We supply flying toys to a large retail chain that reopens our prices every January. For the next range it wants a foldable camera quadcopter for beginners, at the cheap end of the market.

1. Volume is 100,000 a year. Cost decides between otherwise equal solutions.
2. Take-off mass with battery is below 250 g, the registration limit in our main markets.
3. It hovers for 18 minutes on a charge. At half charge, full thrust is still at least 1.4 times the weight.
4. Folded, with battery and propellers fitted, it goes into a case pocket of 180 x 135 x 75 mm. Folding needs no tools and less than 5 N at the motor, and the arms stay open in flight.
5. It sends 1080p video to a phone. The pilot can turn the view from level to straight down. It holds its place indoors without help.
6. The user changes the battery by hand and charges it outside the aircraft from a 5 V USB-C lead within 4 hours.
7. It survives a 10 g landing on all four corners, 5 N sideways where a front corner touches the ground, and a 10 N push at a motor with the arms open or folded. The camera never touches flat ground, whichever way it looks.
8. Lights show at dusk which end is the front.
9. The user can replace a broken propeller without opening the body.
10. It works in dry air from 0 to 40 °C.
11. Bought parts come in common formats, so that we can ask a second supplier each year.

The maker is a consumer-goods firm with its own moulding and assembly halls and a tool room. Its suppliers cover circuit boards, die casting, machining, stamping, springs and wire, fasteners, extrusion, rubber, labels, motors and batteries.

**Design reasoning**

## Eighteen minutes decides the propellers

I plan on 175 g, but adding up the pieces comes nearer to 200 g, so I calculate with 200 g, or 1.96 N. Hovering then takes 0.49 N from each rotor.

Fixed propellers are the cheapest. On arms of this length a folded front motor lies 56 mm behind the body's middle and 41 mm beside it, with the nose 79 mm ahead. The pocket leaves 45 mm behind the motor and 26 mm outside it, so a fixed propeller, even laid slantwise, is 104 mm at most. Blades that swing on the hub allow 2 x (4.7 + 66) = 141 mm. For a given thrust, hover power goes with one over the diameter: about 23 W at 141 mm becomes 31 W at 104 mm. With 3 W for electronics and lamps, a 9.25 Wh cell would last 16 minutes. The blades fold.

## One cell, direct drive

Two cells in series would halve the current, but charging them from 5 V needs a step-up charger and balancing. One 3.7 V, 2,500 mAh pouch cell needs only a step-down charger. The price is current: about 18 A at full throttle, against 20 A for the cell (8 x 2.5) and for its fuse. That would leave only a tenth of the fuse's rating, and a fuse that opens in flight drops the aircraft. The flight controller therefore caps the total at 15 A, three quarters of the rating. It reads the current from a shunt on the main board.

Brushed motors with gears cost less, but brushes and teeth wear and the gears waste power. I take 1503 brushless outrunners, 3,800 rpm per volt, driving the propellers directly. At the 5,700 rpm hover a propeller needs about 5.4 mN m against 6.5 rated. At 7,900 rpm it needs 10.3 against a peak of 10.5, so full throttle is for short bursts. With the current capped, full thrust is 1.96 N x (7,900 / 5,700)² x 15 / 18 = 3.1 N.

## Arms that pass over each other

With all arms at one height, the slim way to fold is with two arms and their motors end to end beside the body. Even with hinges 160 mm apart, each arm is then limited to (160 - 23) / 2 = 68.5 mm, and the hinges take the nose's corners from lamps and camera.

I stack them instead. The front arms' top faces lie at 50 mm above the ground and the rear ones at 27 mm. Rear arms fold forward through 124°, then front arms fold back through 117° over them. The folded rear propeller's screw heads reach 41.2 mm and the front root's underside is at 43.5 mm. The front root is therefore only 6.5 mm deep, and the arm deepens to 9.5 mm between 20 and 25 mm from the hinge. On that ramp the gap falls to about 0.5 mm at worst, and the parked blades pass only some 0.3 mm under the arm's deep part. Play in hinges and blades can use that up: the hinge's 0.15 mm end play alone lets the front arm sink about 1 mm at 60 mm from its axis. The front arms must sit higher, for which the pocket has room, or the hinges need less play. Stacking also asks for front legs 40.5 mm long.

## A hinge without a bearing

Each arm root is a solid ring on a 6 mm post of the lower shell, held from above by a thrust ring of the upper shell. A spigot of the upper shell enters the post, and a screw from below joins them. The screw clamps the post, not the arm.

A 10 g landing puts 5 N on each corner. At the front arm's weakest section, 20 mm out, 5 N x 75 mm on a 25 mm³ section gives about 15 MPa, well under ABS's roughly 40 MPa. A 10 N push at the front motor makes 0.9 N m. The open stop bears about 8 mm from the axis, so it sees some 110 N and the post about 100 N. At the post's foot, 100 N x 3.25 mm on 21 mm³ is about 15.5 MPa.

A moulded snap tab could hold the arm for nothing, but it would wear and creep under constant load. I use a stamped leaf of hard 301 stainless, 0.6 x 6 mm on a 25 mm span. It presses with about 25 N into notches in the root that lie 2° past the stops, so it pulls the arm home. Between the notches the root's rim presses it with 58 N, and 58 N x 25 mm / 4 on 0.36 mm³ is about 1,000 MPa, roughly where full-hard 301 yields. The leaf could set and lose force, so its temper or thickness has to be settled. I estimate 0.3 N m to release it: 3.3 N at a front motor, 3.7 N at a rear one.

## Looking down without touching the ground

A servo beside the camera would need no linkage, but it would hang exposed under the nose. It lies in the hull instead, under a strap, and turns the camera through a bent wire link between equal 4.4 mm cranks. A torsion spring takes up the play. Its 4.6 N mm with the camera down is the greatest steady load, against the servo's 7 rated. The lens housing swings within 15 mm of an axis 29.5 mm up, so it stays about 14 mm above the ground.

A second camera looks down through the belly and measures drift for the indoor hover.

## Body and battery

The body is two ABS shells with six screws from below. The battery slides in from the tail on guides and meets a blade connector; brackets in the hull take the plugging force off the soldered pins. Two latches are moulded on its tray. The USB-C socket is in the pack's side, hidden when fitted, so charging always happens outside the aircraft.

Nine coloured lamps sit in the nose within a white light bar, with a white lens at each front corner and a diffuser on the roof.

## What 100,000 a year asks of the shapes

That volume pays for moulds, so the body, arms and covers are injection moulded in ABS, with walls near 1.1 mm, 1° of draft outside and 0.6° on ribs. Roof panel, light bar and lenses are white PC. Hubs and the lamp holder are PA6. Blades are PP, which bends before it breaks, with edges no thinner than 0.75 mm so that they fill. Left and right arms are mirror images and need their own cavities, as do the two hands of blade. Blade screws are cold headed.

Each arm is an open trough with a screwed cover, so the motor leads can be laid in rather than threaded.

## Leads

Three thin leads run from each motor along the arm, loosely round the hinge's pedestal and to a keyed plug on top of the main board. Folding slackens them. That board carries the flight controller and all four motor bridges. The cameras' flat cables go to a bought Wi-Fi video module under it.

## Assembly and service

Motors and covers go on the arms first. Servo, camera, video module, lights and main board go into the lower shell, all but the camera from above. Then the arms drop on their posts, the leaves into their seats, and the plugs go in. The upper shell closes everything, and propellers and battery come last.

Six screws reopen the body, and an arm, once unplugged, lifts off. A blade comes off from above with a 1.5 mm hex key. Locking adhesive on its screw would have to be renewed each time, and without it a blade can fly off. The blade screws therefore carry a nylon locking patch, whose hold on so short a thread, also after several blade changes, is to be tested. The battery case is cemented and not repairable.

## Check against the brief

The model that follows still lacks a battery connector of our own, the video specification, enough room over the parked blades, a hinge with less end play and a settled detent leaf; all five hold up its release.

1. Volume: the processes suit it. Cost: not costed; the pieces still have to be priced.
2. Mass: met, about 200 g. It is over my 175 g plan, mostly in shells and pack.
3. Hover: 26 W x 0.3 h = 7.8 Wh of 9.25, met on paper. Thrust at 3.7 V is an estimated 3.1 N with the current capped, 1.6 times the weight. Both to be tested.
4. Folded size: met, about 162 x 122 x 64 mm over battery tabs and blades. Folding force: to be tested. Gap over the parked blades: too small for the play, so arm height or hinge must change. Arms open in flight: met on paper if the leaf keeps its force, as a motor's peak torque of 0.01 N m is far below the spring's 0.3 N m.
5. Tilt: met, 90°. Video: the camera gives 1080p, but that it reaches the phone so isn't shown; the video module's specification (point 11) must ask for it. Indoor hold: to be tested.
6. Battery: met. At 1 A, 2.5 Ah takes 2.5 hours plus the final taper.
7. Landing: the arm holds on paper at 15 MPa; the shells round the hinges are to be tested. Sideways: 5 N x 40.5 mm gives about 5 MPa at the leg's top, so the leg holds on paper; the twist in arm and hinge is to be tested. Push: the post holds on paper; the stops, open and folded, are to be tested. Camera clearance: met on flat ground.
8. Lights: colour only at the nose; visibility to be tested.
9. Propeller: met, with a hex key and no adhesive. The hold of the screws' patch: to be tested.
10. Temperature: slots in belly and roof cool the boards; to be tested at 40 °C. At 0 °C the cell gives less energy and PP grows brittle: hover time, thrust and blades are to be tested there too.
11. Second source: motors, USB-C and signal plugs are common formats. Video module and blade connector still need a second supplier, so this is missed for now. The connector must be made to our own drawing, with housings from our moulding hall and contacts from any stamper. The contacts' shape and spring force have to be worked out, and their heating at 15 A is to be tested. The video module needs a specification of ours that two makers can quote to. Its size, holes and supply are fixed, but the cameras' pin order, the serial messages and the link to the phone have to be worked out.

One more weak spot remains. The hinge's 0.15 mm end play lets a front motor move about 1.5 mm up or down from level. A spring washer over the root, or a closer fit, has to be worked out.

design.py (build123d, millimetres) builds the pieces and their assembly, and ends with product, the parts list, where each made piece names the folder of its shop programs. Its other words: bodies: what moves as one, the first standing still; joins: how the copies of a body hold; joints: a tree, each at 0 in the pose drawn; stops: copies that meet at the end of a range; loops: pins that close a linkage; springs: their two ends; cables: drawn only; order: each copy with the way it comes from, and how far; show: about six seconds of the product at work; bends: pressed aside as the other moves; limbs: a latch, tab or flap that bends as part of its piece; yearly: how many are made in a year; spec: the ratings, loads, sizes and flows of such a product; drives: what moves each axis; tools: tool points with their payload; balances: it walks, flies, swims or balances. Part 1 of 3:

FILE: design.py
"""Folding camera quadcopter with four brushless motors. Right is +x; the nose points to -y."""
import functools
import math

from build123d import *


WALL, RIB = 1.1, 1.1
DRAFT = math.tan(math.radians(1))
RIB_DRAFT = math.tan(math.radians(0.6))
SCREW_D, PILOT, SCREW_HOLE, BOSS_D, WELL_D = 1.7, 1.35, 1.9, 3.8, 3.7  # thread-forming screws in plastic
SHORT_SCREW, LONG_SCREW, SMALL_SCREW_D, SCREW_PITCH = 6, 8, 1.4, 0.6
WASHER_HEAD, WASHER_T = 4.2, 0.3  # the screws on the arms and under the motors

# Arms: hinge axis (x, y), height of the top face, direction when open, length to the rotor, fold
FRONT_PIVOT, FRONT_TOP, FRONT_ANGLE, FRONT_LENGTH, FRONT_FOLD = (27.2, -32.6), 50, -36, 90, 117
REAR_PIVOT, REAR_TOP, REAR_ANGLE, REAR_LENGTH, REAR_FOLD = (38, 42), 27, 37, 82, -124
ARM_WIDTH, ARM_DEPTH, ROOT_DEPTH, ROOT_D, CUP_D = 10.2, 9.5, 6.5, 12.4, 21.5
ARM_STEP = (20, 25)  # the arm deepens between these distances from the hinge
FRONT_SEAM, REAR_SEAM = ARM_DEPTH - WALL, ROOT_DEPTH  # depth of the seam between arm and cover
ARM_SLOTS = [(16, 30.3, 2.3, 0.4), (37.5, 41.8, 3, 1.4), (47.3, 55.5, 2.3, 1)]  # from, to (back from the rotor), width, corner
ARM_SCREW, CUP_SCREW = 34.4, 12.6  # screws, back from the rotor
LEG_SCREW, ROOT_FLANGE = (6, -5.6), 1.9  # a third screw beside the front leg, from the rotor; the side walls at the root
SCREW_SEAT, SOCKET_DEPTH = 1.6, 2.6  # under the arm's top screw
LEG_TOP, LEG_TIP = (5, 1.6, 7.4, 8.8), (5, 3, 4.2, 4.2)  # middle from the rotor axis, length, width
LEG_SOLID, LEG_COLLAR = 3, 4  # the leg is hollow down to here, and goes on so far into the cup
FOOT_X, FOOT_BAR, FOOT_TOP, FOOT_SOLE = -2.6, 3, (-9.3, 8.6), (-8.6, 3.4)  # the rear foot's frame
LABEL_FROM, LABEL_LENGTH, LABEL_HEIGHT, LABEL_FILM = 34.5, 35.5, 7.2, 0.15
HINGE_POST, HINGE_PLAY, END_PLAY, HINGE_HUB, THRUST_D = 6, 0.2, 0.15, 8, 10.4  # the post, and the faces under and over the root
SPIGOT_D, SPIGOT_Z, HINGE_SCREW_Z = 3.4, -3.2, -6.8  # the upper shell's spigot in each post
# Detent: a greased leaf, 46 N/mm with its seats, presses with 25 N in a notch and 58 N on the rim; 0.3 N m, or 3.4 N at the motor, folds an arm.
# The notches lie a little past the stops, so that the leaf holds the arm against them
NOTCH_DEPTH, NOTCH_PAST = 0.85, 2
LEAF_T, LEAF_WIDTH, LEAF_R, LEAF_ANGLE, LEAF_FLANK = 0.6, 6, 2.4, 42, 0.3
LEAF_SPAN, LEAF_LENGTH, LEAF_PRELOAD, LEAF_FOOT = 25, 27.4, 0.5, -6.3
LEAF_NOSE = 2 * (LEAF_R + LEAF_T / 2) * (1 - math.cos(math.radians(LEAF_ANGLE))) + LEAF_FLANK * math.sin(math.radians(LEAF_ANGLE))
LEAF_FLAT = LEAF_LENGTH / 2 - 2 * (LEAF_R + LEAF_T / 2) * math.sin(math.radians(LEAF_ANGLE)) - LEAF_FLANK * math.cos(math.radians(LEAF_ANGLE))
LEAF_BACK = ROOT_D / 2 - NOTCH_DEPTH - LEAF_PRELOAD + LEAF_NOSE + LEAF_T  # from the hinge axis

# Motor 1503, from the underside of its base; three M1.6 on a 9 mm circle
MOTOR_PAD, PAD_D, MOTOR_PCD, MOTOR_THREAD, MOTOR_PITCH, MOTOR_SCREW = 1, 13.4, 9, 1.6, 0.35, 4
MOTOR_SEAT, MOTOR_SEAT_D = 0.3, 4.6  # a raised seat under each screw's head keeps its tip inside the base, clear of the windings
BASE_D, BASE_H, TUBE_D, TUBE_H, LEAD_HOLE = 15.5, 2, 5.2, 6.2, (-4.6, 2, 3.4)
STATOR_D, STATOR_Z, STATOR_H, TEETH, POLES = 15, 2.8, 3, 9, 12
BELL_D, BELL_RIM, BELL_ROOF, BELL_TOP, SHAFT_D = 18, 2.5, 6.8, 9, 1.5
BEARING_D, BEARING_H, BEARING_Z = 4, 2, (0.3, 4.2)  # ball bearings 681X
RING_D, RING_BORE, RING_H = 22.8, 18.8, 3.9

# Propeller
BLADE_PIVOT, BLADE_LENGTH, EYE_D, EYE_H, HUB_H, BLADE_PLAY = 4.7, 66, 5.2, 2, 0.9, 0.3
SHOULDER_D, BLADE_HEAD_D, BLADE_HEAD_H, BLADE_THREAD, BLADE_SOCKET = 2.4, 3.8, 1, 2.1, (1.5, 0.8)  # shoulder and thread
SHOULDER_H = HUB_H + EYE_H + BLADE_PLAY
BLADE_FIELD = (9, 6, 2.8, 0.15)  # a raised oval on top of the root: middle from the pivot, length, width, height
FRONT_ROTOR, REAR_ROTOR = 86, 89  # direction of the blades on their arm
# x from the pivot, leading edge, trailing edge, blade angle, height of the middle, thickness, thickness at the edges
BLADE = [(1.6, 1.9, -1.9, 0, 0.95, 1.7, 1.3), (5, 2.7, -2.8, 7, 0.95, 1.7, 1), (8, 3.6, -3.6, 12, 0.95, 1.6, 0.8), (12, 5.4, -5, 15, 0.9, 1.4, 0.75),
         (16, 7.3, -7, 17, 0.5, 1.3, 0.75), (20, 8.3, -8.7, 17, 0.1, 1.25, 0.75), (25, 8.4, -9.8, 16.5, -0.1, 1.2, 0.75), (30, 8.1, -9.9, 16, -0.1, 1.15, 0.75),
         (40, 7.1, -8.7, 15, 0.15, 1.1, 0.75), (50, 5.9, -7.1, 14, 0.4, 1, 0.75), (58, 4.8, -5.5, 13, 0.6, 0.95, 0.75), (67, 3.6, -3.6, 12, 0.85, 0.9, 0.75)]
CAMBER = 0.045  # the edges are as thick as PP needs to fill

# Body
BELLY, CHIN, REAR_SEAM_Z, FRONT_SEAM_Z, SKY = 17, 38, REAR_TOP + 0.5, FRONT_TOP + 0.5, 66
SEAM_STEP = (11, 13)  # the seam drops from the front level to the rear one
# Right half of the body's outline (x, y, corner radius), at the rear seam and above the roof
PLAN_LOW = [(13.3, -80, 30), (31.6, -69, 4), (33.6, -33, 100), (31.8, -8, 40), (28.8, 9, 40), (30, 30, 60), (29.8, 66, 12), (24, 75, 6)]
PLAN_HIGH = [(12.8, -76.9, 30), (30.1, -66.3, 4), (32.3, -33, 100), (30.5, -8, 40), (27.6, 9, 40), (27.8, 30, 60), (27, 51, 12), (15, 70.4, 6)]
# Roof: y; height of the middle; x, z of the trough's edge, the ridge, the crease and its foot; height at x = 36
ROOF = [
    (-84, 52.9, 4.8, 52.8, 6.6, 53.3, 19.8, 52.7, 20.8, 52.5, 51.5),
    (-76, 54.4, 6, 54.3, 7.9, 55.4, 20.2, 54.5, 21.2, 54, 52.3),
    (-66, 56, 7.3, 55.8, 9.3, 57.3, 20.9, 56.2, 21.8, 55.2, 52.8),
    (-52, 58.1, 9.2, 57.6, 11.4, 59.3, 21.8, 57.9, 22.7, 56.6, 52.7),
    (-36, 60.2, 12.4, 59.2, 14.8, 60.9, 22.8, 59, 23.7, 57.4, 52.3),
    (-26, 61.2, 15.8, 60.1, 18, 61.3, 23.2, 59, 24.2, 57.3, 52.1),
    (-20, 61.7, 17.6, 61.1, 19.6, 61.2, 22.4, 58, 24.2, 56.8, 52),
    (-14, 61.9, 18, 61.4, 20.4, 61.1, 22.2, 57.2, 24, 56.3, 51.7),
    (-2, 62.1, 15.6, 61.7, 18.2, 61.4, 20.6, 57.4, 23, 55.7, 51),
    (10, 61.8, 15, 61.4, 17.3, 61.1, 20, 57.8, 23, 54.8, 49.6),
    (20, 61.3, 14.5, 60.9, 16.7, 60.6, 21.4, 56.6, 24.4, 54, 47),
    (38, 60.1, 13.7, 59.7, 15.8, 59.4, 25.2, 52.4, 27.4, 49.4, 41),
    (56, 58.6, 13, 58.1, 15, 57.8, 24.4, 51.6, 26.8, 48.6, 40),
    (68, 57.4, 12.4, 56.7, 14.6, 56.3, 23.2, 50.6, 25.6, 48, 40),
    (80, 55.6, 12, 54.8, 14.2, 54.4, 22.6, 48.8, 25, 46.4, 39),
]
ROOF_EDGE, ROOF_STATIONS = 36, 42
DECK_FLOOR = [(11.4, -2.6, 55.5), (11.6, 54.5, 52)]  # half width, y, z at its two ends
DECK_RIM = [(17.4, -3.4, 64), (14.2, 61, 61)]
SHELF_Z, SHELF_HALF, BRIDGE_Y, BRIDGE_UNDER = 38, 8.5, 60.5, 55.2
SHOULDER = [(22, 13.5, 0), (30.8, 13.5, 1.6), (32.6, 22.4, 6), (45.2, 31.2, 6), (45.5, 52.8, 8), (22, 60, 0)]
SHOULDER_TOP = 30.5
PANEL = [(16.2, -21.8, 3), (20.1, -15.2, 3), (15.2, -5, 3)]
PANEL_SEAT, PANEL_TOP = 60.5, 62.4
VENTS = [[(23.8, -4, 0.4), (27.2, 4.6, 0.4), (23.6, 0.6, 0.4)], [(23.6, 2.4, 0.4), (26.9, 6.2, 0.4), (26.8, 17.4, 0.4), (23.8, 12, 0.4)]]
BROW = [(20.6, 15.4, 57.8), (27.3, 20.6, 54.6), (26.8, 41, 50.2)]  # the flat top of the hood behind each side's vents
PLATE_END = [(22.4, -40, 58.5), (23.2, -24.6, 59.8), (17.6, -26.6, 61.5)]  # the raised end of each side plate
SPINE = [(-3.3, 4.6, -49, 60.2), (-3.1, 5.6, -36, 61.6), (-3, 6.2, -21, 62.4)]  # left and right edge, y, height
SCOOP = [(-0.6, -70.4, 58.2), (13.6, -65.2, 58.1), (7.6, -38, 60.1), (1.2, -49, 59.4)]
BONNET_LINE = [(7.3, -35.4, 0), (7.8, -35.8, 0), (18.9, -21.2, 0), (18.4, -20.8, 0)]
EAR_D = 14.2  # round the front hinge
# The hull under the shells, at the belly and at the rear seam
HULL_LOW = [(21.6, -54.2, 5), (21.6, -22, 30), (24.6, 9, 30), (26, 27, 30), (26.2, 68, 8), (23, 74.2, 5)]
HULL_MID = [(22.2, -54.5, 5), (22.2, -22, 30), (27.7, 9, 30), (30, 27, 30), *PLAN_LOW[-2:]]
CHIN_TAIL = [(32.7, -36, 30), (31, -25, 4), (20, -20.5, 0)]
FLANK_WALL = [(31.4, -26.3), (31.9, -25.3), (22.7, -21.5), (26.7, 1.5), (29.4, 1.5), (28.6, 9), (26.9, 9), (21.4, -22.2)]  # stands on the hull's rim behind the chin
SEAM_LUGS = [(30.5, -49.9), (23, -12)]  # they enter the lower shell's rim
NOSE_SCREW, NOSE_SCREW_Z, NOSE_BOSS_Z = (25, -53), 46.9, 48
BELLY_VENTS, VENT_X, VENT_WIDTH = (-27, -23.5, -20, -16.5, -13), (12.8, 18), 1.5
BAR_END, BAR_LOW, BAR_SILL, BAR_TOP, BAR_DEPTH = -65.5, 45.3, 46.9, 52, 3.1  # the light bar
BAR_UNDER, BAR_OVER = (15.9, 19.3), (14.45, 16.3)  # half widths at the foot and the head of its slants
LAMP_PITCH, LAMP_COUNT, LAMP_SIZE, LAMP_FACE = 3.1, 9, (2, 5, 7), -78
LAMP_COLOURS = ["Blue"] * 2 + ["Amber"] * 2 + ["Violet"] + ["Yellow"] * 3 + ["Green"]
LAMP_X = [(k - LAMP_COUNT // 2) * LAMP_PITCH for k in range(LAMP_COUNT)]
LAMP_Y = [LAMP_FACE + x * x / 170 for x in LAMP_X]  # the row follows the nose's curve
LAMP_Z, LEAD_PITCH = BAR_SILL + LAMP_SIZE[1] / 2 + 0.05, 2.54
LAMP_PLAY, LEAD_SLOT, HOLDER_FLOOR, HOLDER_BACK, BAR_LAMP = 0.14, 1.05, 0.95, -69, (17.4, 48.6)  # the lamps' holder, and a white lamp behind each slant
LENS_X, LENS_Y, LENS_Z, LENS_D, LENS_SLANT, LENS_DEPTH = 26.8, -69.9, 46.6, 4, 30, 2
BUTTON, BUTTON_D, BUTTON_TOP, GUIDE_Z, BUTTON_STROKE = (0.8, -45), 3.6, 60.9, 53, 0.25
GUIDE_D, GUIDE_MOUTH, SWITCH_H, PLUNGER_D, BUTTON_GRIP = 6.8, 5, 7, 3.5, 2.4  # the button is pressed onto the switch's plunger
TAB_X, TAB_Y, TAB_WIDTH, TAB_LENGTH, BARB = 14.5, -14.4, 5, 9, 0.8  # the roof panel's snap tabs

# Camera and tilt drive
TILT_Y, TILT_Z, TILT_RANGE = -65, 29.5, 90
POD_HALF, POD_R, POD_FACE, POD_SCREW, LENS_RING, BARREL_D = 11.25, 6.25, -13.5, (6.6, -9.2), 10, 7
POD_FRAME = (9.4, 4.4, 0.2)  # the sunken field round the lens: half width, half height, depth
PIN_D, PIN_COLLAR, YOKE_X, YOKE_Y, YOKE_BOTTOM, YOKE_SCREW = 3.4, 4.4, (14.5, 23), (-70.7, -55), 23.5, (18.75, -59.2)
YOKE_BAR = (-58.2, -56.3)
SERVO_Y, SERVO_X, SERVO_SPAN, SERVO_THICK, SERVO_EAR = -44, (-6, 10.4), (-4.1, 12.2), 8.2, (5.4, 6.4)
CRANK, CRANK_ANGLE, LINK_X, LINK_WIRE, LINK_HOLE, LINK_R, LINK_STEP, LINK_TIP = 4.4, 45, 12, 0.8, 0.9, 0.9, 2.7, 2.2
HORN_X, STRAP_X, STRAP_T, STRAP_PAD, STRAP_Y = (12.8, 13.9), 0, 1.2, 0.2, (SERVO_Y - 6.3, SERVO_Y + 14.4)
# A torsion spring on the left collar lifts the camera's nose with 2 N mm (4.6 looking down), and so takes up the play of link, pins and gears
SPRING_WIRE, SPRING_R, SPRING_PITCH, SPRING_TURNS, SPRING_PRELOAD, SPRING_X, SPRING_LEGS = 0.35, 2.6, 0.4, 5, 75, -14, (10.6, 6.8)
PEG_Y, PEG_D = -6.4, 1.4
SPRING_WRAP = 360 * SPRING_TURNS + 270 + math.degrees(math.asin((SPRING_R + (PEG_D + SPRING_WIRE) / 2) / -PEG_Y))
MODULE, MODULE_DEPTH = 8.5, 3.5  # camera modules
FLOW_CAMERA_Y, VIDEO_Z, VIDEO_SIZE, VIDEO_SCREW, RIBBON_SOCKET = -19, 25, (26, 15, 1), 10.5, 6

# Boards
BOARD_T, MAIN_Z, MAIN_HOLE = 1.0, 37, 2
MAIN_OUTLINE = [(18.4, -49.6, 2), (18.4, -44.4, 0.9), (20.4, -44.4, 1), (20.4, -38.8, 1), (18.4, -38.8, 0.9), (18.4, -16.8, 0.9), (20.4, -16.8, 1), (20.4, 21.6, 1.5)]
MAIN_SCREWS = [(side * x, y) for x, y in ((18, -41.6), (17.6, -9)) for side in (1, -1)]
BAROMETER, FOAM_SIZE, FOAM_WINDOW = (0, -34), (6.4, 5.2, 3), (3, 3)
MOTOR_PLUGS, MOTOR_SOCKET, MOTOR_POLE = {"front": (10.2, -45.6), "rear": (12.8, 18.4)}, (7.9, 4.5, 6), 2
BOARD_REST, BOARD_REST_D = (MAIN_OUTLINE[-1][0] - 0.1, MOTOR_PLUGS["rear"][1]), 2.4  # a post under each edge, beside the battery, takes the push of the rear plugs
PLUGS = {"Servo": (3, -10, -7.7), "Lamp": (2, 10, -7.7), "Video": (4, 13.6, -18)}  # poles, x, y
SIGNAL_SOCKET, SIGNAL_POLE, PLUG_GRIP, PLUG_TIGHT, AERIAL = (2.9, 4.25), 1, 2, 0.04, (-16.6, -19.8)  # JST SH: depth and height, pitch
LIGHT_Y, LIGHT_SLOT_X, LIGHT_PADS = -63.5, 21.5, [(15.6, 45.4), (17.6, 45.4)]
LIGHT_OUTLINE = [(26, 41.2, 1), (28.8, 43.6, 1), (28.8, 52.4, 1)]
POLE_PITCH, POLE_Z, POLE_HALF, POLE_FUNNEL = 5, 25, 5, 0.6  # the battery's blade connector
HEADER_Y, HEADER_EAR, BRACKET_TOP = (-8.8, -4.8), 6.6, 27

# Battery: one 3.7 V 2500 mAh pouch cell in a cemented case
CELL_SIZE, CELL_Y, TAPE_T = (34, 67, 11), 10, 1  # 2 mm of the length are the folded tabs and the protection board
CELL_TAPE = (24, 50, 0.5)
PACK_HALF, PACK_Y, PACK_Z, PACK_SEAM, PACK_WALL, PACK_LAP, PACK_PLAY = 18.5, (-4.5, 78.5), (BELLY + WALL + 0.05, 32.7), POLE_Z, 1, 0.6, 0.3
PACK_GUIDE = [(0.12, PACK_Y[0] - 0.5), (0.12, 6), (PACK_PLAY, 14), (PACK_PLAY, 38), (2.5, 44)]  # play, y: the side guides flare toward the tail and close in at home
CHARGE_Z, CHARGE_HALF, CHARGE_Y, USB_Y, CHARGE_LAMP = 22.3, 17.2, (-3.2, 8.4), 2.6, (-11.6, 4.6)
CELL_PADS = [(-14.2, -1), (6.6, -1), (-15.7, 2.9)]  # plus, minus, thermistor
# The latches are tapered arms; each catches 1.1 deep behind a jamb of the mouth, and a pinch of about 5 N frees it
LATCH_X, LATCH_Y, LATCH_T, CATCH_Y, LATCH_BARB, LATCH_SWING = 22.7, (53, 83), (3, 1.5), 70.2, 1.4, 5
MOUTH_HALF, MOUTH_Y, LATCH_PLAY, GRIP_RIBS = LATCH_X + PACK_PLAY, 72.8, 0.3, (76, 78.4)


def shrunk(corners, by):
    """An anticlockwise outline of (x, y, radius) corners, moved inward."""
    out = []
    for before, (x, y, r), after in zip([corners[-1], *corners], corners, [*corners[1:], corners[0]]):
        a = Vector(x - before[0], y - before[1]).normalized()
        b = Vector(after[0] - x, after[1] - y).normalized()
        reach = by / (1 + a.dot(b))
        out.append((x - (a.Y + b.Y) * reach, y + (a.X + b.X) * reach, r and max(r - math.copysign(1, a.cross(b).Z) * by, 0.2)))
    return out


def contour(points, radii):
    """A closed wire through points in space, its corners rounded."""
    points, turns = [Vector(p) for p in points], []
    for before, here, after, r in zip([points[-1], *points], points, [*points[1:], points[0]], radii):
        a, b = (before - here).normalized(), (after - here).normalized()
        half = math.radians(a.get_angle(b)) / 2
        run = r / math.tan(half)
        turns.append([here + a * run, here + (a + b).normalized() * (r / math.sin(half) - r), here + b * run] if r else [here])
    edges = []
    for turn, following in zip(turns, [*turns[1:], turns[0]]):
        edges += [Edge.make_three_point_arc(*turn)] if len(turn) > 1 else []
        edges.append(Edge.make_line(turn[-1], following[0]))
    return Wire(edges)


def stack(*levels):
    """A solid through level outlines, each given as (corners, z, inset)."""
    wires = []
    for corners, z, by in levels:
        corners = shrunk(corners, by)
        wires.append(contour([(x, y, z) for x, y, _ in corners], [r for *_, r in corners]))
    return Solid.make_loft(wires, ruled=True)


def prism(corners, z0, z1, by=0, slope=0):
    """An outline carried from z0 to z1, narrowing by slope on the way."""
    return stack((corners, z0, by), (corners, z1, by + slope * abs(z1 - z0)))


def whole(half):
    """A symmetric outline from its right half, listed from nose to tail."""
    return [*half, *[(-x, *rest) for x, *rest in reversed(half)]]


def sided(corners, side):
    return corners if side > 0 else [(-x, *rest) for x, *rest in reversed(corners)]


def oblong(x0, x1, y0, y1, r=0):
    (x0, x1), (y0, y1) = sorted((x0, x1)), sorted((y0, y1))
    return [(x0, y0, r), (x1, y0, r), (x1, y1, r), (x0, y1, r)]


def brick(x0, x1, y0, y1, z0, z1, slope=0, r=0):
    return prism(oblong(x0, x1, y0, y1, r), z0, z1, slope=slope)


def along_x(profile, x0, x1):
    """A profile of (y, z) or (y, z, radius) corners, drawn along x."""
    return Solid.extrude(Face(contour([(x0, *p[:2]) for p in profile], [sum(p[2:]) for p in profile])), (x1 - x0, 0, 0))


def along_y(profile, y0, y1):
    """A profile of (x, z) or (x, z, radius) corners, drawn along y."""
    return Solid.extrude(Face(contour([(p[0], y0, p[1]) for p in profile], [sum(p[2:]) for p in profile])), (0, y1 - y0, 0))


def rod(start, end, d, d_end=None):
    start, end = Vector(start), Vector(end)
    plane, length = Plane(start, z_dir=end - start), (end - start).length
    return Solid.make_cone(d / 2, d_end / 2, length, plane) if d_end not in (None, d) else Solid.make_cylinder(d / 2, length, plane)


def post(at, z0, z1, d, slope=RIB_DRAFT):
    """A round post of diameter d at its tip z1, which widens by its draft toward its root z0."""
    return rod((*at, z0), (*at, z1), d + 2 * slope * abs(z1 - z0), d)


def pin(at, z0, z1, d, lead=0.4):
    """A post with a lead-in at its tip."""
    neck = z1 - math.copysign(lead, z1 - z0)
    return post(at, z0, neck, d).fuse(rod((*at, neck), (*at, z1), d, d - 2 * lead))


def lug(x0, x1, y0, y1, tip, root, lead=0.5):
    """A rib whose face x1 slopes away at its tip, to lead a piece in."""
    neck, plan = tip + math.copysign(2 * lead, root - tip), oblong(x0, x1, y0, y1)
    return stack((plan, root, -RIB_DRAFT * abs(root - neck)), (plan, neck, 0), (oblong(x0, x1 - math.copysign(lead, x1 - x0), y0, y1), tip, 2 * lead * RIB_DRAFT))


def polar(at, length, angle):
    return at[0] + length * math.cos(math.radians(angle)), at[1] + length * math.sin(math.radians(angle))


def faired(rows, count):
    """Rows at even steps of their first value, on curves through the given rows that never overshoot."""
    rates = [[(v - u) / (b[0] - a[0]) for u, v in zip(a, b)] for a, b in zip(rows, rows[1:])]
    slopes = [rates[0], *([2 * p * q / (p + q) if p * q > 0 else 0 for p, q in zip(a, b)] for a, b in zip(rates, rates[1:])), rates[-1]]
    out = []
    for i in range(count):
        s = rows[0][0] + (rows[-1][0] - rows[0][0]) * i / (count - 1)
        k = max(n for n in range(len(rows) - 1) if rows[n][0] <= s)
        h = rows[k + 1][0] - rows[k][0]
        t = (s - rows[k][0]) / h
        out.append([(1 + 2 * t) * (1 - t) ** 2 * a + t * (1 - t) ** 2 * h * p + t * t * (3 - 2 * t) * b + t * t * (t - 1) * h * q
                    for a, b, p, q in zip(rows[k], rows[k + 1], slopes[k], slopes[k + 1])])
    return out


@functools.cache
def roof(by=0.0):
    """All that lies under the roof, or under a surface so much inside it."""
    sections = []
    for y, middle, *rest, edge in faired(ROOF, ROOF_STATIONS):
        half = [(ROOF_EDGE + 1, 10, 0), (ROOF_EDGE, edge, 0), *[(rest[k], rest[k + 1], 0) for k in (6, 4, 2, 0)]]
        points = [Vector(x, y, z) for x, z, _ in shrunk([*half, (0, 2 * middle - rest[1], 0), *sided(half, -1)], by)]
        crown, right, left = Edge.make_bezier(*points[len(half) - 1:len(half) + 2]), points[:len(half)], points[len(half) + 1:]
        sections.append(Wire([crown, *(Edge.make_line(a, b) for a, b in zip(left + right, (left + right)[1:]))]))
    return Solid.make_loft(sections)


def plan_at(z):
    share = (z - REAR_SEAM_Z) / (SKY - REAR_SEAM_Z)
    return [(x + (u - x) * share, y + (v - y) * share, r) for (x, y, r), (u, v, _) in zip(PLAN_LOW, PLAN_HIGH)]


def flanks(by=0.0):
    return stack(*[(whole(plan_at(z)), z, by) for z in (BELLY + 2 - by, SKY)])


def hinges():
    """Axis, height of the arm's top face, open direction and fold of the four arms."""
    return [((side * x, y), top, 90 - side * (90 - angle), side * fold) for side in (1, -1)
            for (x, y), top, angle, fold in ((FRONT_PIVOT, FRONT_TOP, FRONT_ANGLE, FRONT_FOLD), (REAR_PIVOT, REAR_TOP, REAR_ANGLE, REAR_FOLD))]


def shelf(by=0.0):
    """The channel through the tail; it widens and falls a little toward its mouth."""
    (_, start, _), (top, _, high) = DECK_FLOOR[1], DECK_RIM[1]
    floor = whole([(SHELF_HALF + by, start + 1 - by, SHELF_Z + 0.3 - by), (SHELF_HALF + 0.8 + by, 100, SHELF_Z - 0.5 - by)])
    rim = whole([(top - 0.3 + 1.1 * by, start - 0.6 - by, high + 1), (top + 0.5 + 1.1 * by, 100, high + 0.2)])
    return Solid.make_loft([contour(level, [1 + by, 0, 0, 1 + by]) for level in (floor, rim)], ruled=True)


def deck(by=0.0):
    """The sunken rear deck."""
    (w0, y0, z0), (w1, y1, z1) = DECK_FLOOR
    (u0, v0, h0), (u1, v1, h1) = DECK_RIM
    floor = whole([(w0 + by, y0 - by, z0 - by), (w1 + by, y1 + 3 + by, z1 - by)])
    rim = whole([(u0 + 1.3 * by, v0 - by, h0), (u1 + 1.2 * by, v1 + by, h1)])
    return Solid.make_loft([contour(level, [1.5 + by, 0, 0, 1.5 + by]) for level in (floor, rim)], ruled=True)


def bridge():
    """What stays standing over the tail's channel."""
    return along_x([(BRIDGE_Y - 0.3, BRIDGE_UNDER), (101, BRIDGE_UNDER + 0.5), (101, SKY), (BRIDGE_Y + 0.6, SKY)], -20, 20)


@functools.cache
def canopy(by=0.0):
    """The upper shell's outside, or a surface so much inside it."""
    recess = deck(by).fuse(shelf(by)) if by else deck().fuse(shelf()).cut(bridge())
    shoulders = [stack((sided(SHOULDER, side), REAR_SEAM_Z - 7 - by, by - 0.45), (sided(SHOULDER, side), SHOULDER_TOP - 0.8 - by / 2, by + 0.15),
                       (sided(SHOULDER, side), SHOULDER_TOP - by, by / 2 + 1)) for side in (1, -1)]
    return (roof(by) & flanks(by)).fuse(*shoulders).cut(recess)


def below_seam():
    return along_x([(-130, FRONT_SEAM_Z), (SEAM_STEP[0], FRONT_SEAM_Z), (SEAM_STEP[1], REAR_SEAM_Z), (130, REAR_SEAM_Z), (130, -40), (-130, -40)], -90, 90)


def under_upper_shell():
    """All below the upper shell's rim, with the seat of light bar and lamps and the battery's mouth."""
    bar = brick(-40, 40, -90, BAR_END, BAR_LOW, BAR_TOP, slope=DRAFT)
    mouth = brick(-PACK_HALF - 0.4, PACK_HALF + 0.4, 68, 85, REAR_SEAM_Z - 1, PACK_Z[1] + PACK_PLAY, slope=DRAFT)
    return below_seam().fuse(bar, mouth)


def wedge(top, flare=0.4, depth=3, by=0.0):
    """A block with a flat, slanting top through the first three of its corners (x, y, z), or a surface so much inside it."""
    normal = (Vector(top[1]) - top[0]).cross(Vector(top[2]) - top[0])
    height = lambda x, y: top[0][2] - by - (normal.X * (x - top[0][0]) + normal.Y * (y - top[0][1])) / normal.Z
    outline = [(x, y, 0.3 + by / 3) for x, y, _ in shrunk([(x, y, 0) for x, y, _ in top], by)]
    return Solid.make_loft([contour([(x, y, height(x, y) - drop) for x, y, _ in corners], [r for *_, r in corners]) for corners, drop in ((outline, 0), (shrunk(outline, -flare), depth + by))], ruled=True)


def roof_details(by=0.0):
    """The bonnet's spine and scoop and the hoods behind the vents, or surfaces so much inside them."""
    stations = [(x0 + by, x1 - by, y + step * by, z - by) for (x0, x1, y, z), step in zip(SPINE, (1, 0, -3))]
    spine = Solid.make_loft([contour([(x0, y, z - 3), (x1 + 1.5, y, z - 3), (x1, y, z - 0.9), (x0 + 0.3, y, z)], [0, 0, 0, 0.4]) for x0, x1, y, z in stations], ruled=True)
    return [spine, wedge(SCOOP, by=by), *[wedge(sided(BROW, side), 0.3, 4, by) for side in (1, -1)]]


@functools.cache
def skin(by=0.0):
    """The canopy with its details, so that the wall follows them."""
    return canopy(by).fuse(*roof_details(by))


def roof_openings():
    """What the outside's steel forms: the panel's seat, the vents and the line across the bonnet."""
    return [prism(whole(PANEL), PANEL_SEAT, SKY, -0.1, -DRAFT), prism(BONNET_LINE, 55, SKY).cut(roof(0.18)),
            *[prism(sided(vent, side), 47, SKY, 0.1, -DRAFT) for vent in VENTS for side in (1, -1)]]


def button_hole():
    """With a cone that finds the button as the shell comes down."""
    return post(BUTTON, GUIDE_Z - 1, BUTTON_TOP + 1, BUTTON_D + 0.2).fuse(rod((*BUTTON, GUIDE_Z - 0.2), (*BUTTON, GUIDE_Z + 1.4), GUIDE_MOUTH + 0.2, BUTTON_D))


def hinge_cap(at, top):
    """Over an arm's root: the thrust ring, the boss that seats on the post, its spigot, and the pegs that keep the detent's leaf down."""
    face, reach = top + END_PLAY, 8.6 if top == FRONT_TOP else THRUST_D / 2 - 0.5
    ring = post(at, top + 10, face, THRUST_D).cut(post(at, top - 1, top + 11, THRUST_D - 2 * RIB - 0.2))
    ribs = [brick(at[0] - u, at[0] + u, at[1] - v, at[1] + v, face + 0.6, top + 10, slope=-RIB_DRAFT) for u, v in ((0.45, reach), (THRUST_D / 2 - 0.5, 0.45))]
    pegs = [post((at[0] - math.copysign(LEAF_BACK - 0.1, at[0]), at[1] + way * 8), top + 10, top + LEAF_FOOT + LEAF_WIDTH + 0.2, 1.6) for way in (1, -1)]
    return [ring, *ribs, *pegs, post(at, top + 10, face, HINGE_POST - 0.8), pin(at, top + 1, top + SPIGOT_Z, SPIGOT_D)]


def make_upper_shell():
    with BuildPart() as shell:
        add(skin())
        for side in (1, -1):
            add([wedge(sided(PLATE_END, side), 0.3, 4), post((side * FRONT_PIVOT[0], FRONT_PIVOT[1]), FRONT_SEAM_Z - 1, FRONT_SEAM_Z + 1.7, EAR_D, 0.1)])
        add(skin(WALL), mode=Mode.SUBTRACT)
        add(under_upper_shell(), mode=Mode.SUBTRACT)
        # the button's guide, the panel's seat, and the keel that keeps the battery level from the mouth on
        inside = [post(BUTTON, SKY, GUIDE_Z, GUIDE_D), prism(whole(PANEL), PANEL_SEAT - WALL, SKY, -WALL, -RIB_DRAFT),
                  brick(-0.45, 0.45, MAIN_OUTLINE[-1][1] + 1.4, PACK_Y[1], PACK_Z[1] + PACK_PLAY, SKY, slope=-RIB_DRAFT)]
        for at, top, *_ in hinges():
            inside += hinge_cap(at, top)
        for side in (1, -1):  # screw boss, flank wall, the rib over the light board, the roof panel's catch and the seam's lugs
            inside += [post((side * NOSE_SCREW[0], NOSE_SCREW[1]), SKY, NOSE_BOSS_Z, BOSS_D),
                       prism(sided([(*p, 0) for p in FLANK_WALL], side), FRONT_SEAM_Z, SKY, slope=-RIB_DRAFT),
                       brick(side * (LIGHT_SLOT_X - 0.5), side * (LIGHT_SLOT_X + 0.5), LIGHT_Y - 2, LIGHT_Y + 1, LIGHT_OUTLINE[-1][1] + 0.1, SKY, slope=-RIB_DRAFT),
                       brick(side * (TAB_X + 0.2), side * (TAB_X + 0.2 + RIB), TAB_Y - 3.5, TAB_Y + 3.5, PANEL_SEAT - TAB_LENGTH + 0.2, PANEL_SEAT - 0.5, slope=-RIB_DRAFT)]
            for x, y in SEAM_LUGS:
                inside += [lug(side * (x - 1.7), side * (x - 0.1), y - 0.5, y + 0.5, FRONT_SEAM_Z - 2, SKY), brick(side * (x - 1), side * (x + 0.8), y - 0.45, y + 0.45, FRONT_SEAM_Z + 0.1, SKY, slope=-RIB_DRAFT)]
        add(inside[0].fuse(*inside[1:]) & skin(WALL / 2))
        add(roof_openings(), mode=Mode.SUBTRACT)
        with BuildSketch(Plane.XY.offset(PANEL_SEAT - WALL - 0.5)):  # the roof lamps shine through here
            with Locations((0, TAB_Y + 0.5)):
                RectangleRounded(2 * TAB_X + 0.24, 12, 1)
        extrude(amount=WALL + 1, mode=Mode.SUBTRACT)
        pilots = [post(at, top + SPIGOT_Z - 1, top + (4 if top == FRONT_TOP else 2.2), PILOT, 0) for at, top, *_ in hinges()]
        pilots += [post((side * NOSE_SCREW[0], NOSE_SCREW[1]), NOSE_BOSS_Z - 1, NOSE_BOSS_Z + 6, PILOT, 0) for side in (1, -1)]
        add([*pilots, button_hole()], mode=Mode.SUBTRACT)
    return shell.part


@functools.cache
def hull(by=0.0):
    """The lower shell's outside, or a surface so much inside it: hull, chin and the trays under the shoulders."""
    low, mid, top = whole(HULL_LOW), whole(HULL_MID), FRONT_SEAM_Z + 1 + by
    parts = [stack((low, BELLY + by, 1.2 + by / 2), (low, BELLY + 1.5 + by / 2, 1.05 * by), (mid, REAR_SEAM_Z, 1.15 * by), (mid, top, 1.15 * by - 0.4))]
    chin = whole([*plan_at(FRONT_SEAM_Z)[:2], *CHIN_TAIL])
    parts.append(stack((chin, CHIN + by, 2 + by * 0.8), (chin, CHIN + 4.5, 0.3 + by * 1.05), (chin, top, by - 0.04)))
    for side in (1, -1):
        tray = sided(SHOULDER, side)
        parts += [stack((tray, BELLY + by, 1.2 + by / 2), (tray, BELLY + 1.5 + by / 2, 0.2 + by), (tray, REAR_SEAM_Z + by, by)),
                  post((side * FRONT_PIVOT[0], FRONT_PIVOT[1]), FRONT_TOP - ROOT_DEPTH - 0.2 + by, CHIN + by, EAR_D - 1.6 - 1.85 * by, 0.15)]
    return parts[0].fuse(*parts[1:])


def arm_sweep(at, top, angle, fold):
    """The room that an arm's root sweeps; its two flat ends are the stops."""
    (first, last), half, z = sorted((angle, angle + fold)), ARM_WIDTH / 2 + 0.02, top - ROOT_DEPTH - 0.2
    start, end = polar(at, half, first - 90), polar(at, half, last + 90)
    fan = [at, start, polar(start, 24, first), polar(at, 32, (first + last) / 2), polar(end, 24, last), end]
    return prism([(*p, 0) for p in fan], z, top + 4, slope=-RIB_DRAFT).fuse(post(at, top + 4, z, ROOT_D + 0.6))


def battery_mouth():
    return along_y(whole([(MOUTH_HALF - 1, BELLY + WALL + 0.02), (MOUTH_HALF - 0.05, BELLY + WALL + 1), (MOUTH_HALF + 0.1, REAR_SEAM_Z + 3)]), CATCH_Y - 0.4, 85)


def hull_notches():
    """Open to the rim: the arms' slots, the light bar's seat, the battery's mouth and the window behind the camera."""
    return [*[arm_sweep(*hinge) for hinge in hinges()],
            along_y(whole([(BAR_UNDER[0], BAR_LOW), (BAR_UNDER[1], FRONT_SEAM_Z), (BAR_UNDER[1] + 0.2, FRONT_SEAM_Z + 3)]), -85, -71),
            battery_mouth(), brick(-32, 32, MOUTH_Y, 86, BELLY - 1, REAR_SEAM_Z + 3, slope=-DRAFT),
            brick(-5, HORN_X[1], -59.5, -52.6, TILT_Z + 1.5, FRONT_SEAM_Z + 3, slope=-DRAFT, r=0.8)]


def lens_holes(reach=4):
    """A seat for each lens, and a smaller hole behind it for the light."""
    along = lambda side, start, end, d: rod((side * LENS_X, LENS_Y + start, LENS_Z), (side * LENS_X, LENS_Y + end, LENS_Z), d)
    return [along(side, -reach, LENS_DEPTH, LENS_D + 0.1).fuse(along(side, 0, LENS_DEPTH + 1.9, LENS_D - 1)) for side in (1, -1)]


def hull_wells():
    """What the outside's steel forms: the screws' wells and the hollows under the tall bosses."""
    wells = [post(at, BELLY - 1 if top == REAR_TOP else CHIN - 1, top + HINGE_SCREW_Z, WELL_D) for at, top, *_ in hinges()]
    wells += [post((side * NOSE_SCREW[0], NOSE_SCREW[1]), CHIN - 1, NOSE_SCREW_Z, WELL_D) for side in (1, -1)]
    return wells + [post(at, BELLY - 1, MAIN_Z - 8.5, 1.8) for at in MAIN_SCREWS] + [post((STRAP_X, y), BELLY - 1, TILT_Z - 3, 1.8) for y in STRAP_Y]


def leaf_seat(at, top, way):
    """One end of a detent's leaf drops into this corner: a backing with a lead-in, a ledge, and an end wall that leads the leaf's force into the shell."""
    side, floor = math.copysign(1, at[0]), BELLY + WALL / 2
    x = lambda out: at[0] + side * (out - LEAF_BACK)
    start, end = at[1] + way * LEAF_SPAN / 2, at[1] + way * (LEAF_LENGTH / 2 + 0.2)
    inward, outward = (1.3, 12) if top == FRONT_TOP else (5 if way < 0 else 1.3, 2.3)
    return [lug(x(-1.2), x(-0.06), start, end + way * 0.5, top - 0.1, floor, 0.3),
            brick(x(-0.6), x(LEAF_T + 0.1), start + way * 0.2, end + way * 0.5, top + LEAF_FOOT, floor, slope=-RIB_DRAFT),
            brick(x(-inward), x(outward), end, end + way * 1, top, floor, slope=-RIB_DRAFT)]


def battery_guides(side):
    """A side guide, the pack's stop, and the bracket that takes the push and pull of plugging off the blade header's pins."""
    floor, (front, _), stop = BELLY + WALL / 2, HEADER_Y, PACK_Y[0] - RIB
    guide = [(PACK_HALF + play + RIB, y, 0) for play, y in PACK_GUIDE] + [(PACK_HALF + play, y, 0) for play, y in reversed(PACK_GUIDE)]
    return [prism(sided(guide, side), BELLY + 4.6, floor, slope=-RIB_DRAFT),
            brick(side * (HEADER_EAR + 0.6), side * (PACK_HALF + 0.8), stop + 0.05, PACK_Y[0] - 0.02, BELLY + 5.5, floor, slope=-RIB_DRAFT),
            brick(side * (POLE_HALF + 0.3), side * (HEADER_EAR + 0.9), stop, PACK_Y[0] - 0.15, BRACKET_TOP, floor, slope=-RIB_DRAFT),
            brick(side * (POLE_HALF - 1), side * (HEADER_EAR + 0.9), front - 0.1 - RIB, front - 0.1, BRACKET_TOP, floor, slope=-RIB_DRAFT),
            lug(side * (HEADER_EAR + 0.1 + RIB), side * (HEADER_EAR + 0.1), front - 0.9, PACK_Y[0] - 0.4, BRACKET_TOP + 1.2, floor)]


def make_lower_shell():
    floor, chin_floor, servo_z = BELLY + WALL / 2, CHIN + WALL / 2, TILT_Z - SERVO_THICK / 2
    with BuildPart() as shell:
        add(hull() & below_seam())
        add([hull(WALL), *hull_notches()], mode=Mode.SUBTRACT)
        inside = [post(at, floor, MAIN_Z, BOSS_D) for at in MAIN_SCREWS]
        inside += [brick(x, math.copysign(26, x), y - 0.52, y + 0.52, REAR_SEAM_Z, floor, slope=-RIB_DRAFT) for x, y in MAIN_SCREWS]
        inside += [post((STRAP_X, y), floor, TILT_Z + SERVO_THICK / 2, BOSS_D) for y in STRAP_Y]
        for at, top, *_ in hinges():  # each hinge post on its pedestal, and the seats of its detent
            inside += [post(at, floor if top == REAR_TOP else chin_floor, top - ROOT_DEPTH, HINGE_HUB), pin(at, top - ROOT_DEPTH - 0.5, top + END_PLAY, HINGE_POST),
                       *leaf_seat(at, top, 1), *leaf_seat(at, top, -1)]
        inside.append(brick(STRAP_X - RIB / 2, STRAP_X + RIB / 2, STRAP_Y[0], HULL_LOW[0][1], TILT_Z + 1, floor, slope=-RIB_DRAFT))
        # the servo's cradle
        y0, y1 = SERVO_Y + SERVO_SPAN[0], SERVO_Y + SERVO_SPAN[1]
        inside += [brick(SERVO_X[0] - 1.25, SERVO_X[0] - 0.15, y0 + 3, y1 - 3, TILT_Z + 1, floor, slope=-RIB_DRAFT),
                   brick(SERVO_X[0] - 0.6, SERVO_EAR[1] + 0.6, SERVO_Y + 3.5, SERVO_Y + 4.6, servo_z, floor, slope=-RIB_DRAFT),
                   brick(SERVO_EAR[1] + 0.15, SERVO_EAR[1] + 1.35, y0 - 2.6, y1 + 2.6, servo_z, floor, slope=-RIB_DRAFT)]
        inside += [brick(SERVO_EAR[1] + 0.15, SERVO_EAR[1] + 1.25, *ends, TILT_Z + 2, servo_z - 1, slope=-RIB_DRAFT) for ends in ((y0 - 2.5, y0 - 0.1), (y1 + 0.1, y1 + 2.5))]
        for side in (1, -1):
            inside += [post((side * NOSE_SCREW[0], NOSE_SCREW[1]), chin_floor, NOSE_BOSS_Z, WELL_D + 2 * WALL),
                       post((side * VIDEO_SCREW, FLOW_CAMERA_Y), floor, VIDEO_Z, BOSS_D),
                       post((side * BOARD_REST[0], BOARD_REST[1]), floor, MAIN_Z, BOARD_REST_D),
                       brick(side * (MODULE / 2 + 0.15), side * (MODULE / 2 + 1.15), FLOW_CAMERA_Y - 3, FLOW_CAMERA_Y + 3, BELLY + 4.5, floor, slope=-RIB_DRAFT),
                       *battery_guides(side),
                       brick(side * 26.4, side * 28.55, 61.3, 62.5, REAR_SEAM_Z + 2, floor, slope=-RIB_DRAFT)]
            # ribs that widen the stops of the open arms
            for (x, y), angle, way, z0, z1 in ((FRONT_PIVOT, FRONT_ANGLE, -1, FRONT_SEAM_Z, chin_floor), (REAR_PIVOT, REAR_ANGLE, 1, REAR_SEAM_Z, floor)):
                stop = sided(oblong(5, 14, way * (ARM_WIDTH / 2 + 0.14), way * (ARM_WIDTH / 2 + 1.6)), side)
                inside.append(Pos(side * x, y) * Rot(0, 0, side * angle) * prism(stop, z0, z1, slope=-RIB_DRAFT))
            inside += [brick(side * 31.6, side * 33.7, 22.5, 26.2, REAR_SEAM_Z, floor, slope=-RIB_DRAFT),  # and that of the folded rear arm
                       brick(side * 31.8, side * 33, 26, 27.6, REAR_TOP - 0.2, floor, slope=-RIB_DRAFT),
                       brick(side * (MOUTH_HALF - 0.8), side * 30, CATCH_Y, MOUTH_Y - 0.25, REAR_SEAM_Z, floor, slope=-RIB_DRAFT)]
            # the light board's slot, and the ribs behind the light bar
            x0, x1 = side * (LIGHT_SLOT_X - 0.5), side * (LIGHT_SLOT_X + 0.5)
            inside += [brick(x0, x1, LIGHT_Y + 0.12, LIGHT_Y + 2, CHIN + 8, chin_floor, slope=-RIB_DRAFT), brick(x0, x1, LIGHT_Y - BOARD_T - 2, LIGHT_Y - BOARD_T - 0.12, CHIN + 8, chin_floor, slope=-RIB_DRAFT),
                       brick(x0, x1, LIGHT_Y - 2, LIGHT_Y + 1, LIGHT_OUTLINE[0][1], chin_floor, slope=-RIB_DRAFT),
                       brick(side * 2.5, side * 3.5, plan_at(BAR_LOW)[0][1] + BAR_DEPTH + 0.3, -72.5, BAR_SILL - 0.4, chin_floor, slope=-RIB_DRAFT),
                       prism(sided([(23.8, -72.3, 0), (29.9, -68.5, 0), (29.9, -66, 0), (23.8, -68.8, 0)], side), FRONT_SEAM_Z - 0.6, chin_floor, slope=-RIB_DRAFT)]
        add(inside[0].fuse(*inside[1:]) & hull(WALL * 0.4))
        # two fingers under the chin close the yoke's bearings
        add([brick(side * YOKE_X[0], side * (YOKE_X[0] + WALL), TILT_Y - PIN_D / 2 + 0.1, TILT_Y + PIN_D / 2 - 0.1, TILT_Z + PIN_D / 2 + 0.1, chin_floor, slope=-RIB_DRAFT) for side in (1, -1)])
        holes = [post(at, MAIN_Z + 1, MAIN_Z - 7, PILOT, 0) for at in MAIN_SCREWS] + [post((STRAP_X, y), MAIN_Z, TILT_Z - 1.7, PILOT, 0) for y in STRAP_Y]
        holes += [post(at, top + HINGE_SCREW_Z - 1, top, SCREW_HOLE, 0).fuse(post(at, top + 1, top + SPIGOT_Z - 0.2, SPIGOT_D + 0.1)) for at, top, *_ in hinges()]
        holes.append(post((SPRING_X, TILT_Y - SPRING_R + (PEG_D - SPRING_WIRE) / 2), CHIN - 1, CHIN + 2, PEG_D, 0))  # for the tilt spring's leg
        for side in (1, -1):
            holes += [post((side * VIDEO_SCREW, FLOW_CAMERA_Y), VIDEO_Z + 1, BELLY + WALL, PILOT, 0), post((side * NOSE_SCREW[0], NOSE_SCREW[1]), CHIN, NOSE_BOSS_Z + 1, SCREW_HOLE, 0),
                      post((side * YOKE_SCREW[0], YOKE_SCREW[1]), CHIN - 1, CHIN + 2, SCREW_HOLE, 0)]
        add([*holes, *hull_wells(), *lens_holes(), battery_mouth()], mode=Mode.SUBTRACT)
        with BuildSketch(Plane.XY.offset(BELLY)):  # cooling slots and the downward camera's eye
            with Locations([(side * sum(VENT_X) / 2, y) for y in BELLY_VENTS for side in (1, -1)]):
                SlotOverall(VENT_X[1] - VENT_X[0], VENT_WIDTH)
            with Locations((0, FLOW_CAMERA_Y)):
                Circle(BARREL_D / 2 - 0.9)
        extrude(amount=WALL, mode=Mode.SUBTRACT)
    return shell.part


def make_roof_panel():
    with BuildPart() as panel:
        with BuildSketch(Plane.XZ):
            with BuildLine():
                edge = PANEL[1][0] + 1
                Polyline((-edge, PANEL_SEAT + WALL), (-edge, PANEL_SEAT), (edge, PANEL_SEAT), (edge, PANEL_SEAT + WALL))
                ThreePointArc((edge, PANEL_SEAT + WALL), (0, PANEL_TOP), (-edge, PANEL_SEAT + WALL))
            make_face()
        extrude(amount=30)
        add(prism(whole(PANEL), PANEL_SEAT, SKY, slope=DRAFT), mode=Mode.INTERSECT)
        catch = PANEL_SEAT - TAB_LENGTH
        tab = [(TAB_X, PANEL_SEAT + 0.5), (TAB_X - 1.25, PANEL_SEAT + 0.5), (TAB_X - 1.1, catch - 2), (TAB_X - 0.1, catch - 2), (TAB_X + BARB, catch - 0.4), (TAB_X + BARB, catch), (TAB_X - 0.05, catch)]
        for side in (1, -1):
            add(along_y(sided(tab, side), TAB_Y - TAB_WIDTH / 2, TAB_Y + TAB_WIDTH / 2) & brick(-20, 20, TAB_Y - TAB_WIDTH / 2 + 0.05, TAB_Y + TAB_WIDTH / 2 - 0.05, PANEL_SEAT + 1, catch - 3, slope=RIB_DRAFT))
    return panel.part

def make_light_bar():
    with BuildPart() as bar:
        half = [(BAR_UNDER[0] - 0.05, BAR_LOW), (BAR_UNDER[1] - 0.05, FRONT_SEAM_Z + 0.02), (35, FRONT_SEAM_Z + 0.02), (35, BAR_TOP - 0.05), (BAR_OVER[1] + 0.05, BAR_TOP - 0.05), (BAR_OVER[0] + 0.05, BAR_SILL - 0.05)]
        add(Pos(0, BAR_END - 0.15) * Rot(90, 0, 0) * prism(whole([(*p, 0) for p in half]), 0, 20, slope=RIB_DRAFT))
        add(flanks(0.25), mode=Mode.INTERSECT)
        add(brick(-10, 10, -80, -70, BAR_LOW - 1.2, BAR_LOW + 0.5) & flanks(BAR_DEPTH - 0.95))  # a flange behind the chin's wall
        add(flanks(BAR_DEPTH + 0.05), mode=Mode.SUBTRACT)
    return bar.part


def holder_vee(y0, y1):
    """The room between the light bar's slants."""
    return along_y(whole([(BAR_OVER[0], BAR_SILL), (BAR_OVER[1], BAR_TOP - 0.05)]), y0, y1)


def lamp_pockets(top=BAR_TOP):
    half = (LAMP_SIZE[0] + LAMP_PLAY) / 2
    return [brick(x - half, x + half, -86, y + LAMP_SIZE[2], BAR_SILL - 1, top) for x, y in zip(LAMP_X, LAMP_Y)]


def make_lamp_holder():
    """The black comb round the nose's lamps. It seats each lamp at its distance from the board, and centres itself in the light bar."""
    board, floor = LIGHT_Y - BOARD_T - 0.1, BAR_SILL + HOLDER_FLOOR  # room for the gate's mark
    with BuildPart() as holder:
        add(holder_vee(-85, -72) & brick(-20, 20, -85, -73, BAR_SILL - 1, BAR_TOP, slope=DRAFT))
        add(brick(-BAR_OVER[0] - 0.05, BAR_OVER[0] + 0.05, -73.4, board, BAR_SILL, BAR_TOP - 0.05, slope=RIB_DRAFT))
        add(flanks(0.05), mode=Mode.INTERSECT)
        slots = [brick(x - LEAD_SLOT / 2, x + LEAD_SLOT / 2, -75, HOLDER_BACK + 1, floor, BAR_TOP, slope=-RIB_DRAFT) for x in LAMP_X]
        add([*lamp_pockets(), *slots, brick(LAMP_X[0] - 0.9, LAMP_X[-1] + 0.9, HOLDER_BACK, board + 1, floor, BAR_TOP, slope=-RIB_DRAFT)], mode=Mode.SUBTRACT)
    return holder.part


def make_corner_lens():
    """Along z; its slanted face follows the cheek."""
    with BuildPart() as lens:
        with Locations((0, 0, -LENS_DEPTH)):
            Cylinder(LENS_D / 2 - 0.05, 4.5, align=(Align.CENTER, Align.CENTER, Align.MIN))
        split(bisect_by=Plane((0, 0, 0.3), z_dir=(math.sin(math.radians(LENS_SLANT)), 0, math.cos(math.radians(LENS_SLANT)))), keep=Keep.BOTTOM)
        chamfer(lens.edges().sort_by(Axis.Z)[0], 0.3)
    return lens.part


def make_power_button():
    seat, grip = MAIN_Z + BOARD_T + SWITCH_H, (PLUNGER_D - 0.05) / 2
    foot = seat - BUTTON_GRIP
    with BuildPart() as button:
        with BuildSketch(Plane.XZ):
            Polygon((0, seat), (grip, seat), (grip, foot + 0.3), (grip + 0.3, foot), (grip + WALL + 0.05, foot), (grip + WALL, seat + 0.6), (BUTTON_D / 2 + 0.1, seat + 1.6),
                    (BUTTON_D / 2 - 0.05, BUTTON_TOP), (0, BUTTON_TOP), align=None)
        revolve(axis=Axis.Z)
        fillet(button.edges().sort_by(Axis.Z)[-1], 0.5)
        with PolarLocations(0, 2, angular_range=180):  # fins under the guide keep it from lifting
            add(brick(0.2 - grip - WALL, grip + WALL - 0.2, -0.5, 0.5, seat, GUIDE_Z - 0.3, slope=RIB_DRAFT))
    return button.part


def arm_form(length, seam, by=0.0):
    """Root, beam and motor cup along x from the hinge, top face at z = 0, or a surface so much inside beam and cup; the root is a solid ring."""
    low, half, start = -seam - by, ARM_WIDTH / 2 - by, (HINGE_POST + HINGE_PLAY) / 2 + by if by else 0
    beam = brick(start, length, -half, half, low, -by, slope=DRAFT).fuse(post((length, 0), low, -by, CUP_D - 0.3 - 2 * by, DRAFT))
    return beam if by else beam.fuse(post((0, 0), low, 0, ROOT_D - 0.15, DRAFT))


def arm_relief(seam):
    """Under the thin root, where a folded rear motor passes."""
    end = ARM_STEP[0] + (ARM_STEP[1] - ARM_STEP[0]) * (seam - ROOT_DEPTH) / (ARM_DEPTH - ROOT_DEPTH)
    ramp = [(ARM_STEP[0], -ROOT_DEPTH), (end, -seam)] if seam > ROOT_DEPTH else []
    return along_y([(-60, -ROOT_DEPTH), *ramp, (160, -seam), (160, -90), (-60, -90)], -60, 60)


def motor_holes():
    return [polar((0, 0), MOTOR_PCD / 2, angle) for angle in (0, 120, 240)]


def hinge_bore():
    bore = HINGE_POST + HINGE_PLAY
    return post((0, 0), -ROOT_DEPTH - 1, 0.2, bore).fuse(rod((0, 0, -ROOT_DEPTH - 0.1), (0, 0, 0.4 - ROOT_DEPTH), bore + 0.9, bore - 0.1))


def cup_screws(length):
    """The screws that hold a cover from below."""
    return [(length - CUP_SCREW, 0), *[(length + LEG_SCREW[0], LEG_SCREW[1])] * (length == FRONT_LENGTH)]


def arm(length, seam, angle, fold):
    with BuildPart() as part:
        add(arm_form(length, seam))
        fillet(part.faces().sort_by(Axis.Z)[-1].edges(), 0.6)
        add([arm_form(length, seam, WALL), arm_relief(seam)], mode=Mode.SUBTRACT)
        add([post((length, 0), -0.5, MOTOR_PAD, PAD_D), *[post(at, -0.5, WALL - ARM_DEPTH, BOSS_D - 0.1) for at in cup_screws(length)]])
        add([post((length + x, y), -0.5, -WALL - MOTOR_SEAT, MOTOR_SEAT_D) for x, y in motor_holes()])
        buried, inner = ARM_WIDTH / 2 - 0.7, ARM_WIDTH / 2 - ROOT_FLANGE
        flange = prism([(3.8, inner, 0), (12, inner, 0), (ARM_STEP[1] + 1, ARM_WIDTH / 2 - WALL + 0.15, 0), (ARM_STEP[1] + 1, buried, 0), (3.8, buried, 0)], -ROOT_DEPTH, -0.6, slope=-RIB_DRAFT)
        add([flange, mirror(flange, Plane.XZ, mode=Mode.PRIVATE)])
        # a bridge from wall to wall, with a socket for the cover's boss, takes the twist off the top screw
        x = length - ARM_SCREW
        add(brick(x - BOSS_D / 2 - RIB, x + BOSS_D / 2 + RIB, -buried, buried, -SOCKET_DEPTH, -0.6, slope=-RIB_DRAFT))
        add(post((x, 0), -SOCKET_DEPTH - 1, -SCREW_SEAT, BOSS_D + 0.1), mode=Mode.SUBTRACT)
        # the detent's notches face the spring when the arm is open and when it is folded
        nose, past = LEAF_R + LEAF_T, math.copysign(NOTCH_PAST, fold)
        notches = [post(polar((0, 0), ROOT_D / 2 - NOTCH_DEPTH + nose, 180 - angle - turn), 1, -ROOT_DEPTH - 1, 2 * nose - 0.06) for turn in (-past, fold + past)]
        add([*notches, hinge_bore(), *[post(at, -ARM_DEPTH, -1.5, PILOT, 0) for at in cup_screws(length)]], mode=Mode.SUBTRACT)
        with BuildSketch(Plane.XY.offset(MOTOR_PAD)):
            for start, end, width, corner in ARM_SLOTS:
                with Locations((length - (start + end) / 2, 0)):
                    RectangleRounded(end - start, width, corner)
            with Locations((length - ARM_SCREW, 0)):
                Circle(SCREW_HOLE / 2)
            with Locations((length, 0)):
                Circle(2.1)
                with Locations(motor_holes()):
                    Circle(MOTOR_THREAD / 2 + 0.1)
                with Locations((LEAD_HOLE[0] + 0.3, 0)):
                    RectangleRounded(LEAD_HOLE[1], LEAD_HOLE[2], 0.6)
        extrude(amount=-MOTOR_PAD - SCREW_SEAT - 0.1, mode=Mode.SUBTRACT)
    return part.part


@functools.cache
def make_front_arm_right():
    return arm(FRONT_LENGTH, FRONT_SEAM, FRONT_ANGLE, FRONT_FOLD)


def make_front_arm_left():
    return mirror(make_front_arm_right(), Plane.XZ)


@functools.cache
def make_rear_arm_right():
    return arm(REAR_LENGTH, REAR_SEAM, REAR_ANGLE, REAR_FOLD)


def make_rear_arm_left():
    return mirror(make_rear_arm_right(), Plane.XZ)


def cover_form(length, seam, by=0.0):
    """The tray that closes an arm from below, or a surface so much inside it."""
    top, bottom, half, lean = -seam + by, by - ARM_DEPTH, ARM_WIDTH / 2 - by, 0.06
    start = ARM_STEP[0] + (ARM_STEP[1] - ARM_STEP[0]) * (seam - ROOT_DEPTH) / (ARM_DEPTH - ROOT_DEPTH) + 0.7
    beam = brick(0, length, -half, half, top, bottom, slope=lean).fuse(rod((length, 0, top), (length, 0, bottom), CUP_D - 2 * by, CUP_D - 2 * by - 2 * lean * (top - bottom)))
    if seam > ROOT_DEPTH:
        return beam & brick(start, 150, -20, 20, 1, -20)
    return beam & along_y([(start + by, 1), (start + by, -seam - 1 + by / 2), (ARM_STEP[1] + by / 2, bottom), (ARM_STEP[1] + by / 2, -20), (150, -20), (150, 1)], -20, 20)


def cover_fixings(length, seam):
    """The boss for the arm's top screw, and the lugs that locate the cover in the arm."""
    floor, inner = 0.5 - ARM_DEPTH, ARM_WIDTH / 2 - WALL - 0.1
    lugs = [brick(ARM_STEP[1] + 2, ARM_STEP[1] + 6, side * (inner - 0.95), side * (inner - 0.05), 1.2 - seam, floor, slope=-RIB_DRAFT) for side in (1, -1)]
    lugs += [brick(length - 0.5, length + 0.5, side * (CUP_D / 2 - WALL - 2.4), side * (CUP_D / 2 - WALL - 0.2), 1.2 - seam, floor, slope=-RIB_DRAFT) for side in (1, -1)]
    ties = [brick(ARM_STEP[1] + 2.2, ARM_STEP[1] + 5.8, side * (inner - 0.5), side * (inner + 0.6), -seam, floor) for side in (1, -1)]
    ties += [brick(length - 0.45, length + 0.45, side * (CUP_D / 2 - WALL - 1), side * (CUP_D / 2 - 0.6), -seam, floor) for side in (1, -1)]
    return [post((length - ARM_SCREW, 0), floor, -SCREW_SEAT, BOSS_D - 0.1), *lugs, *ties]
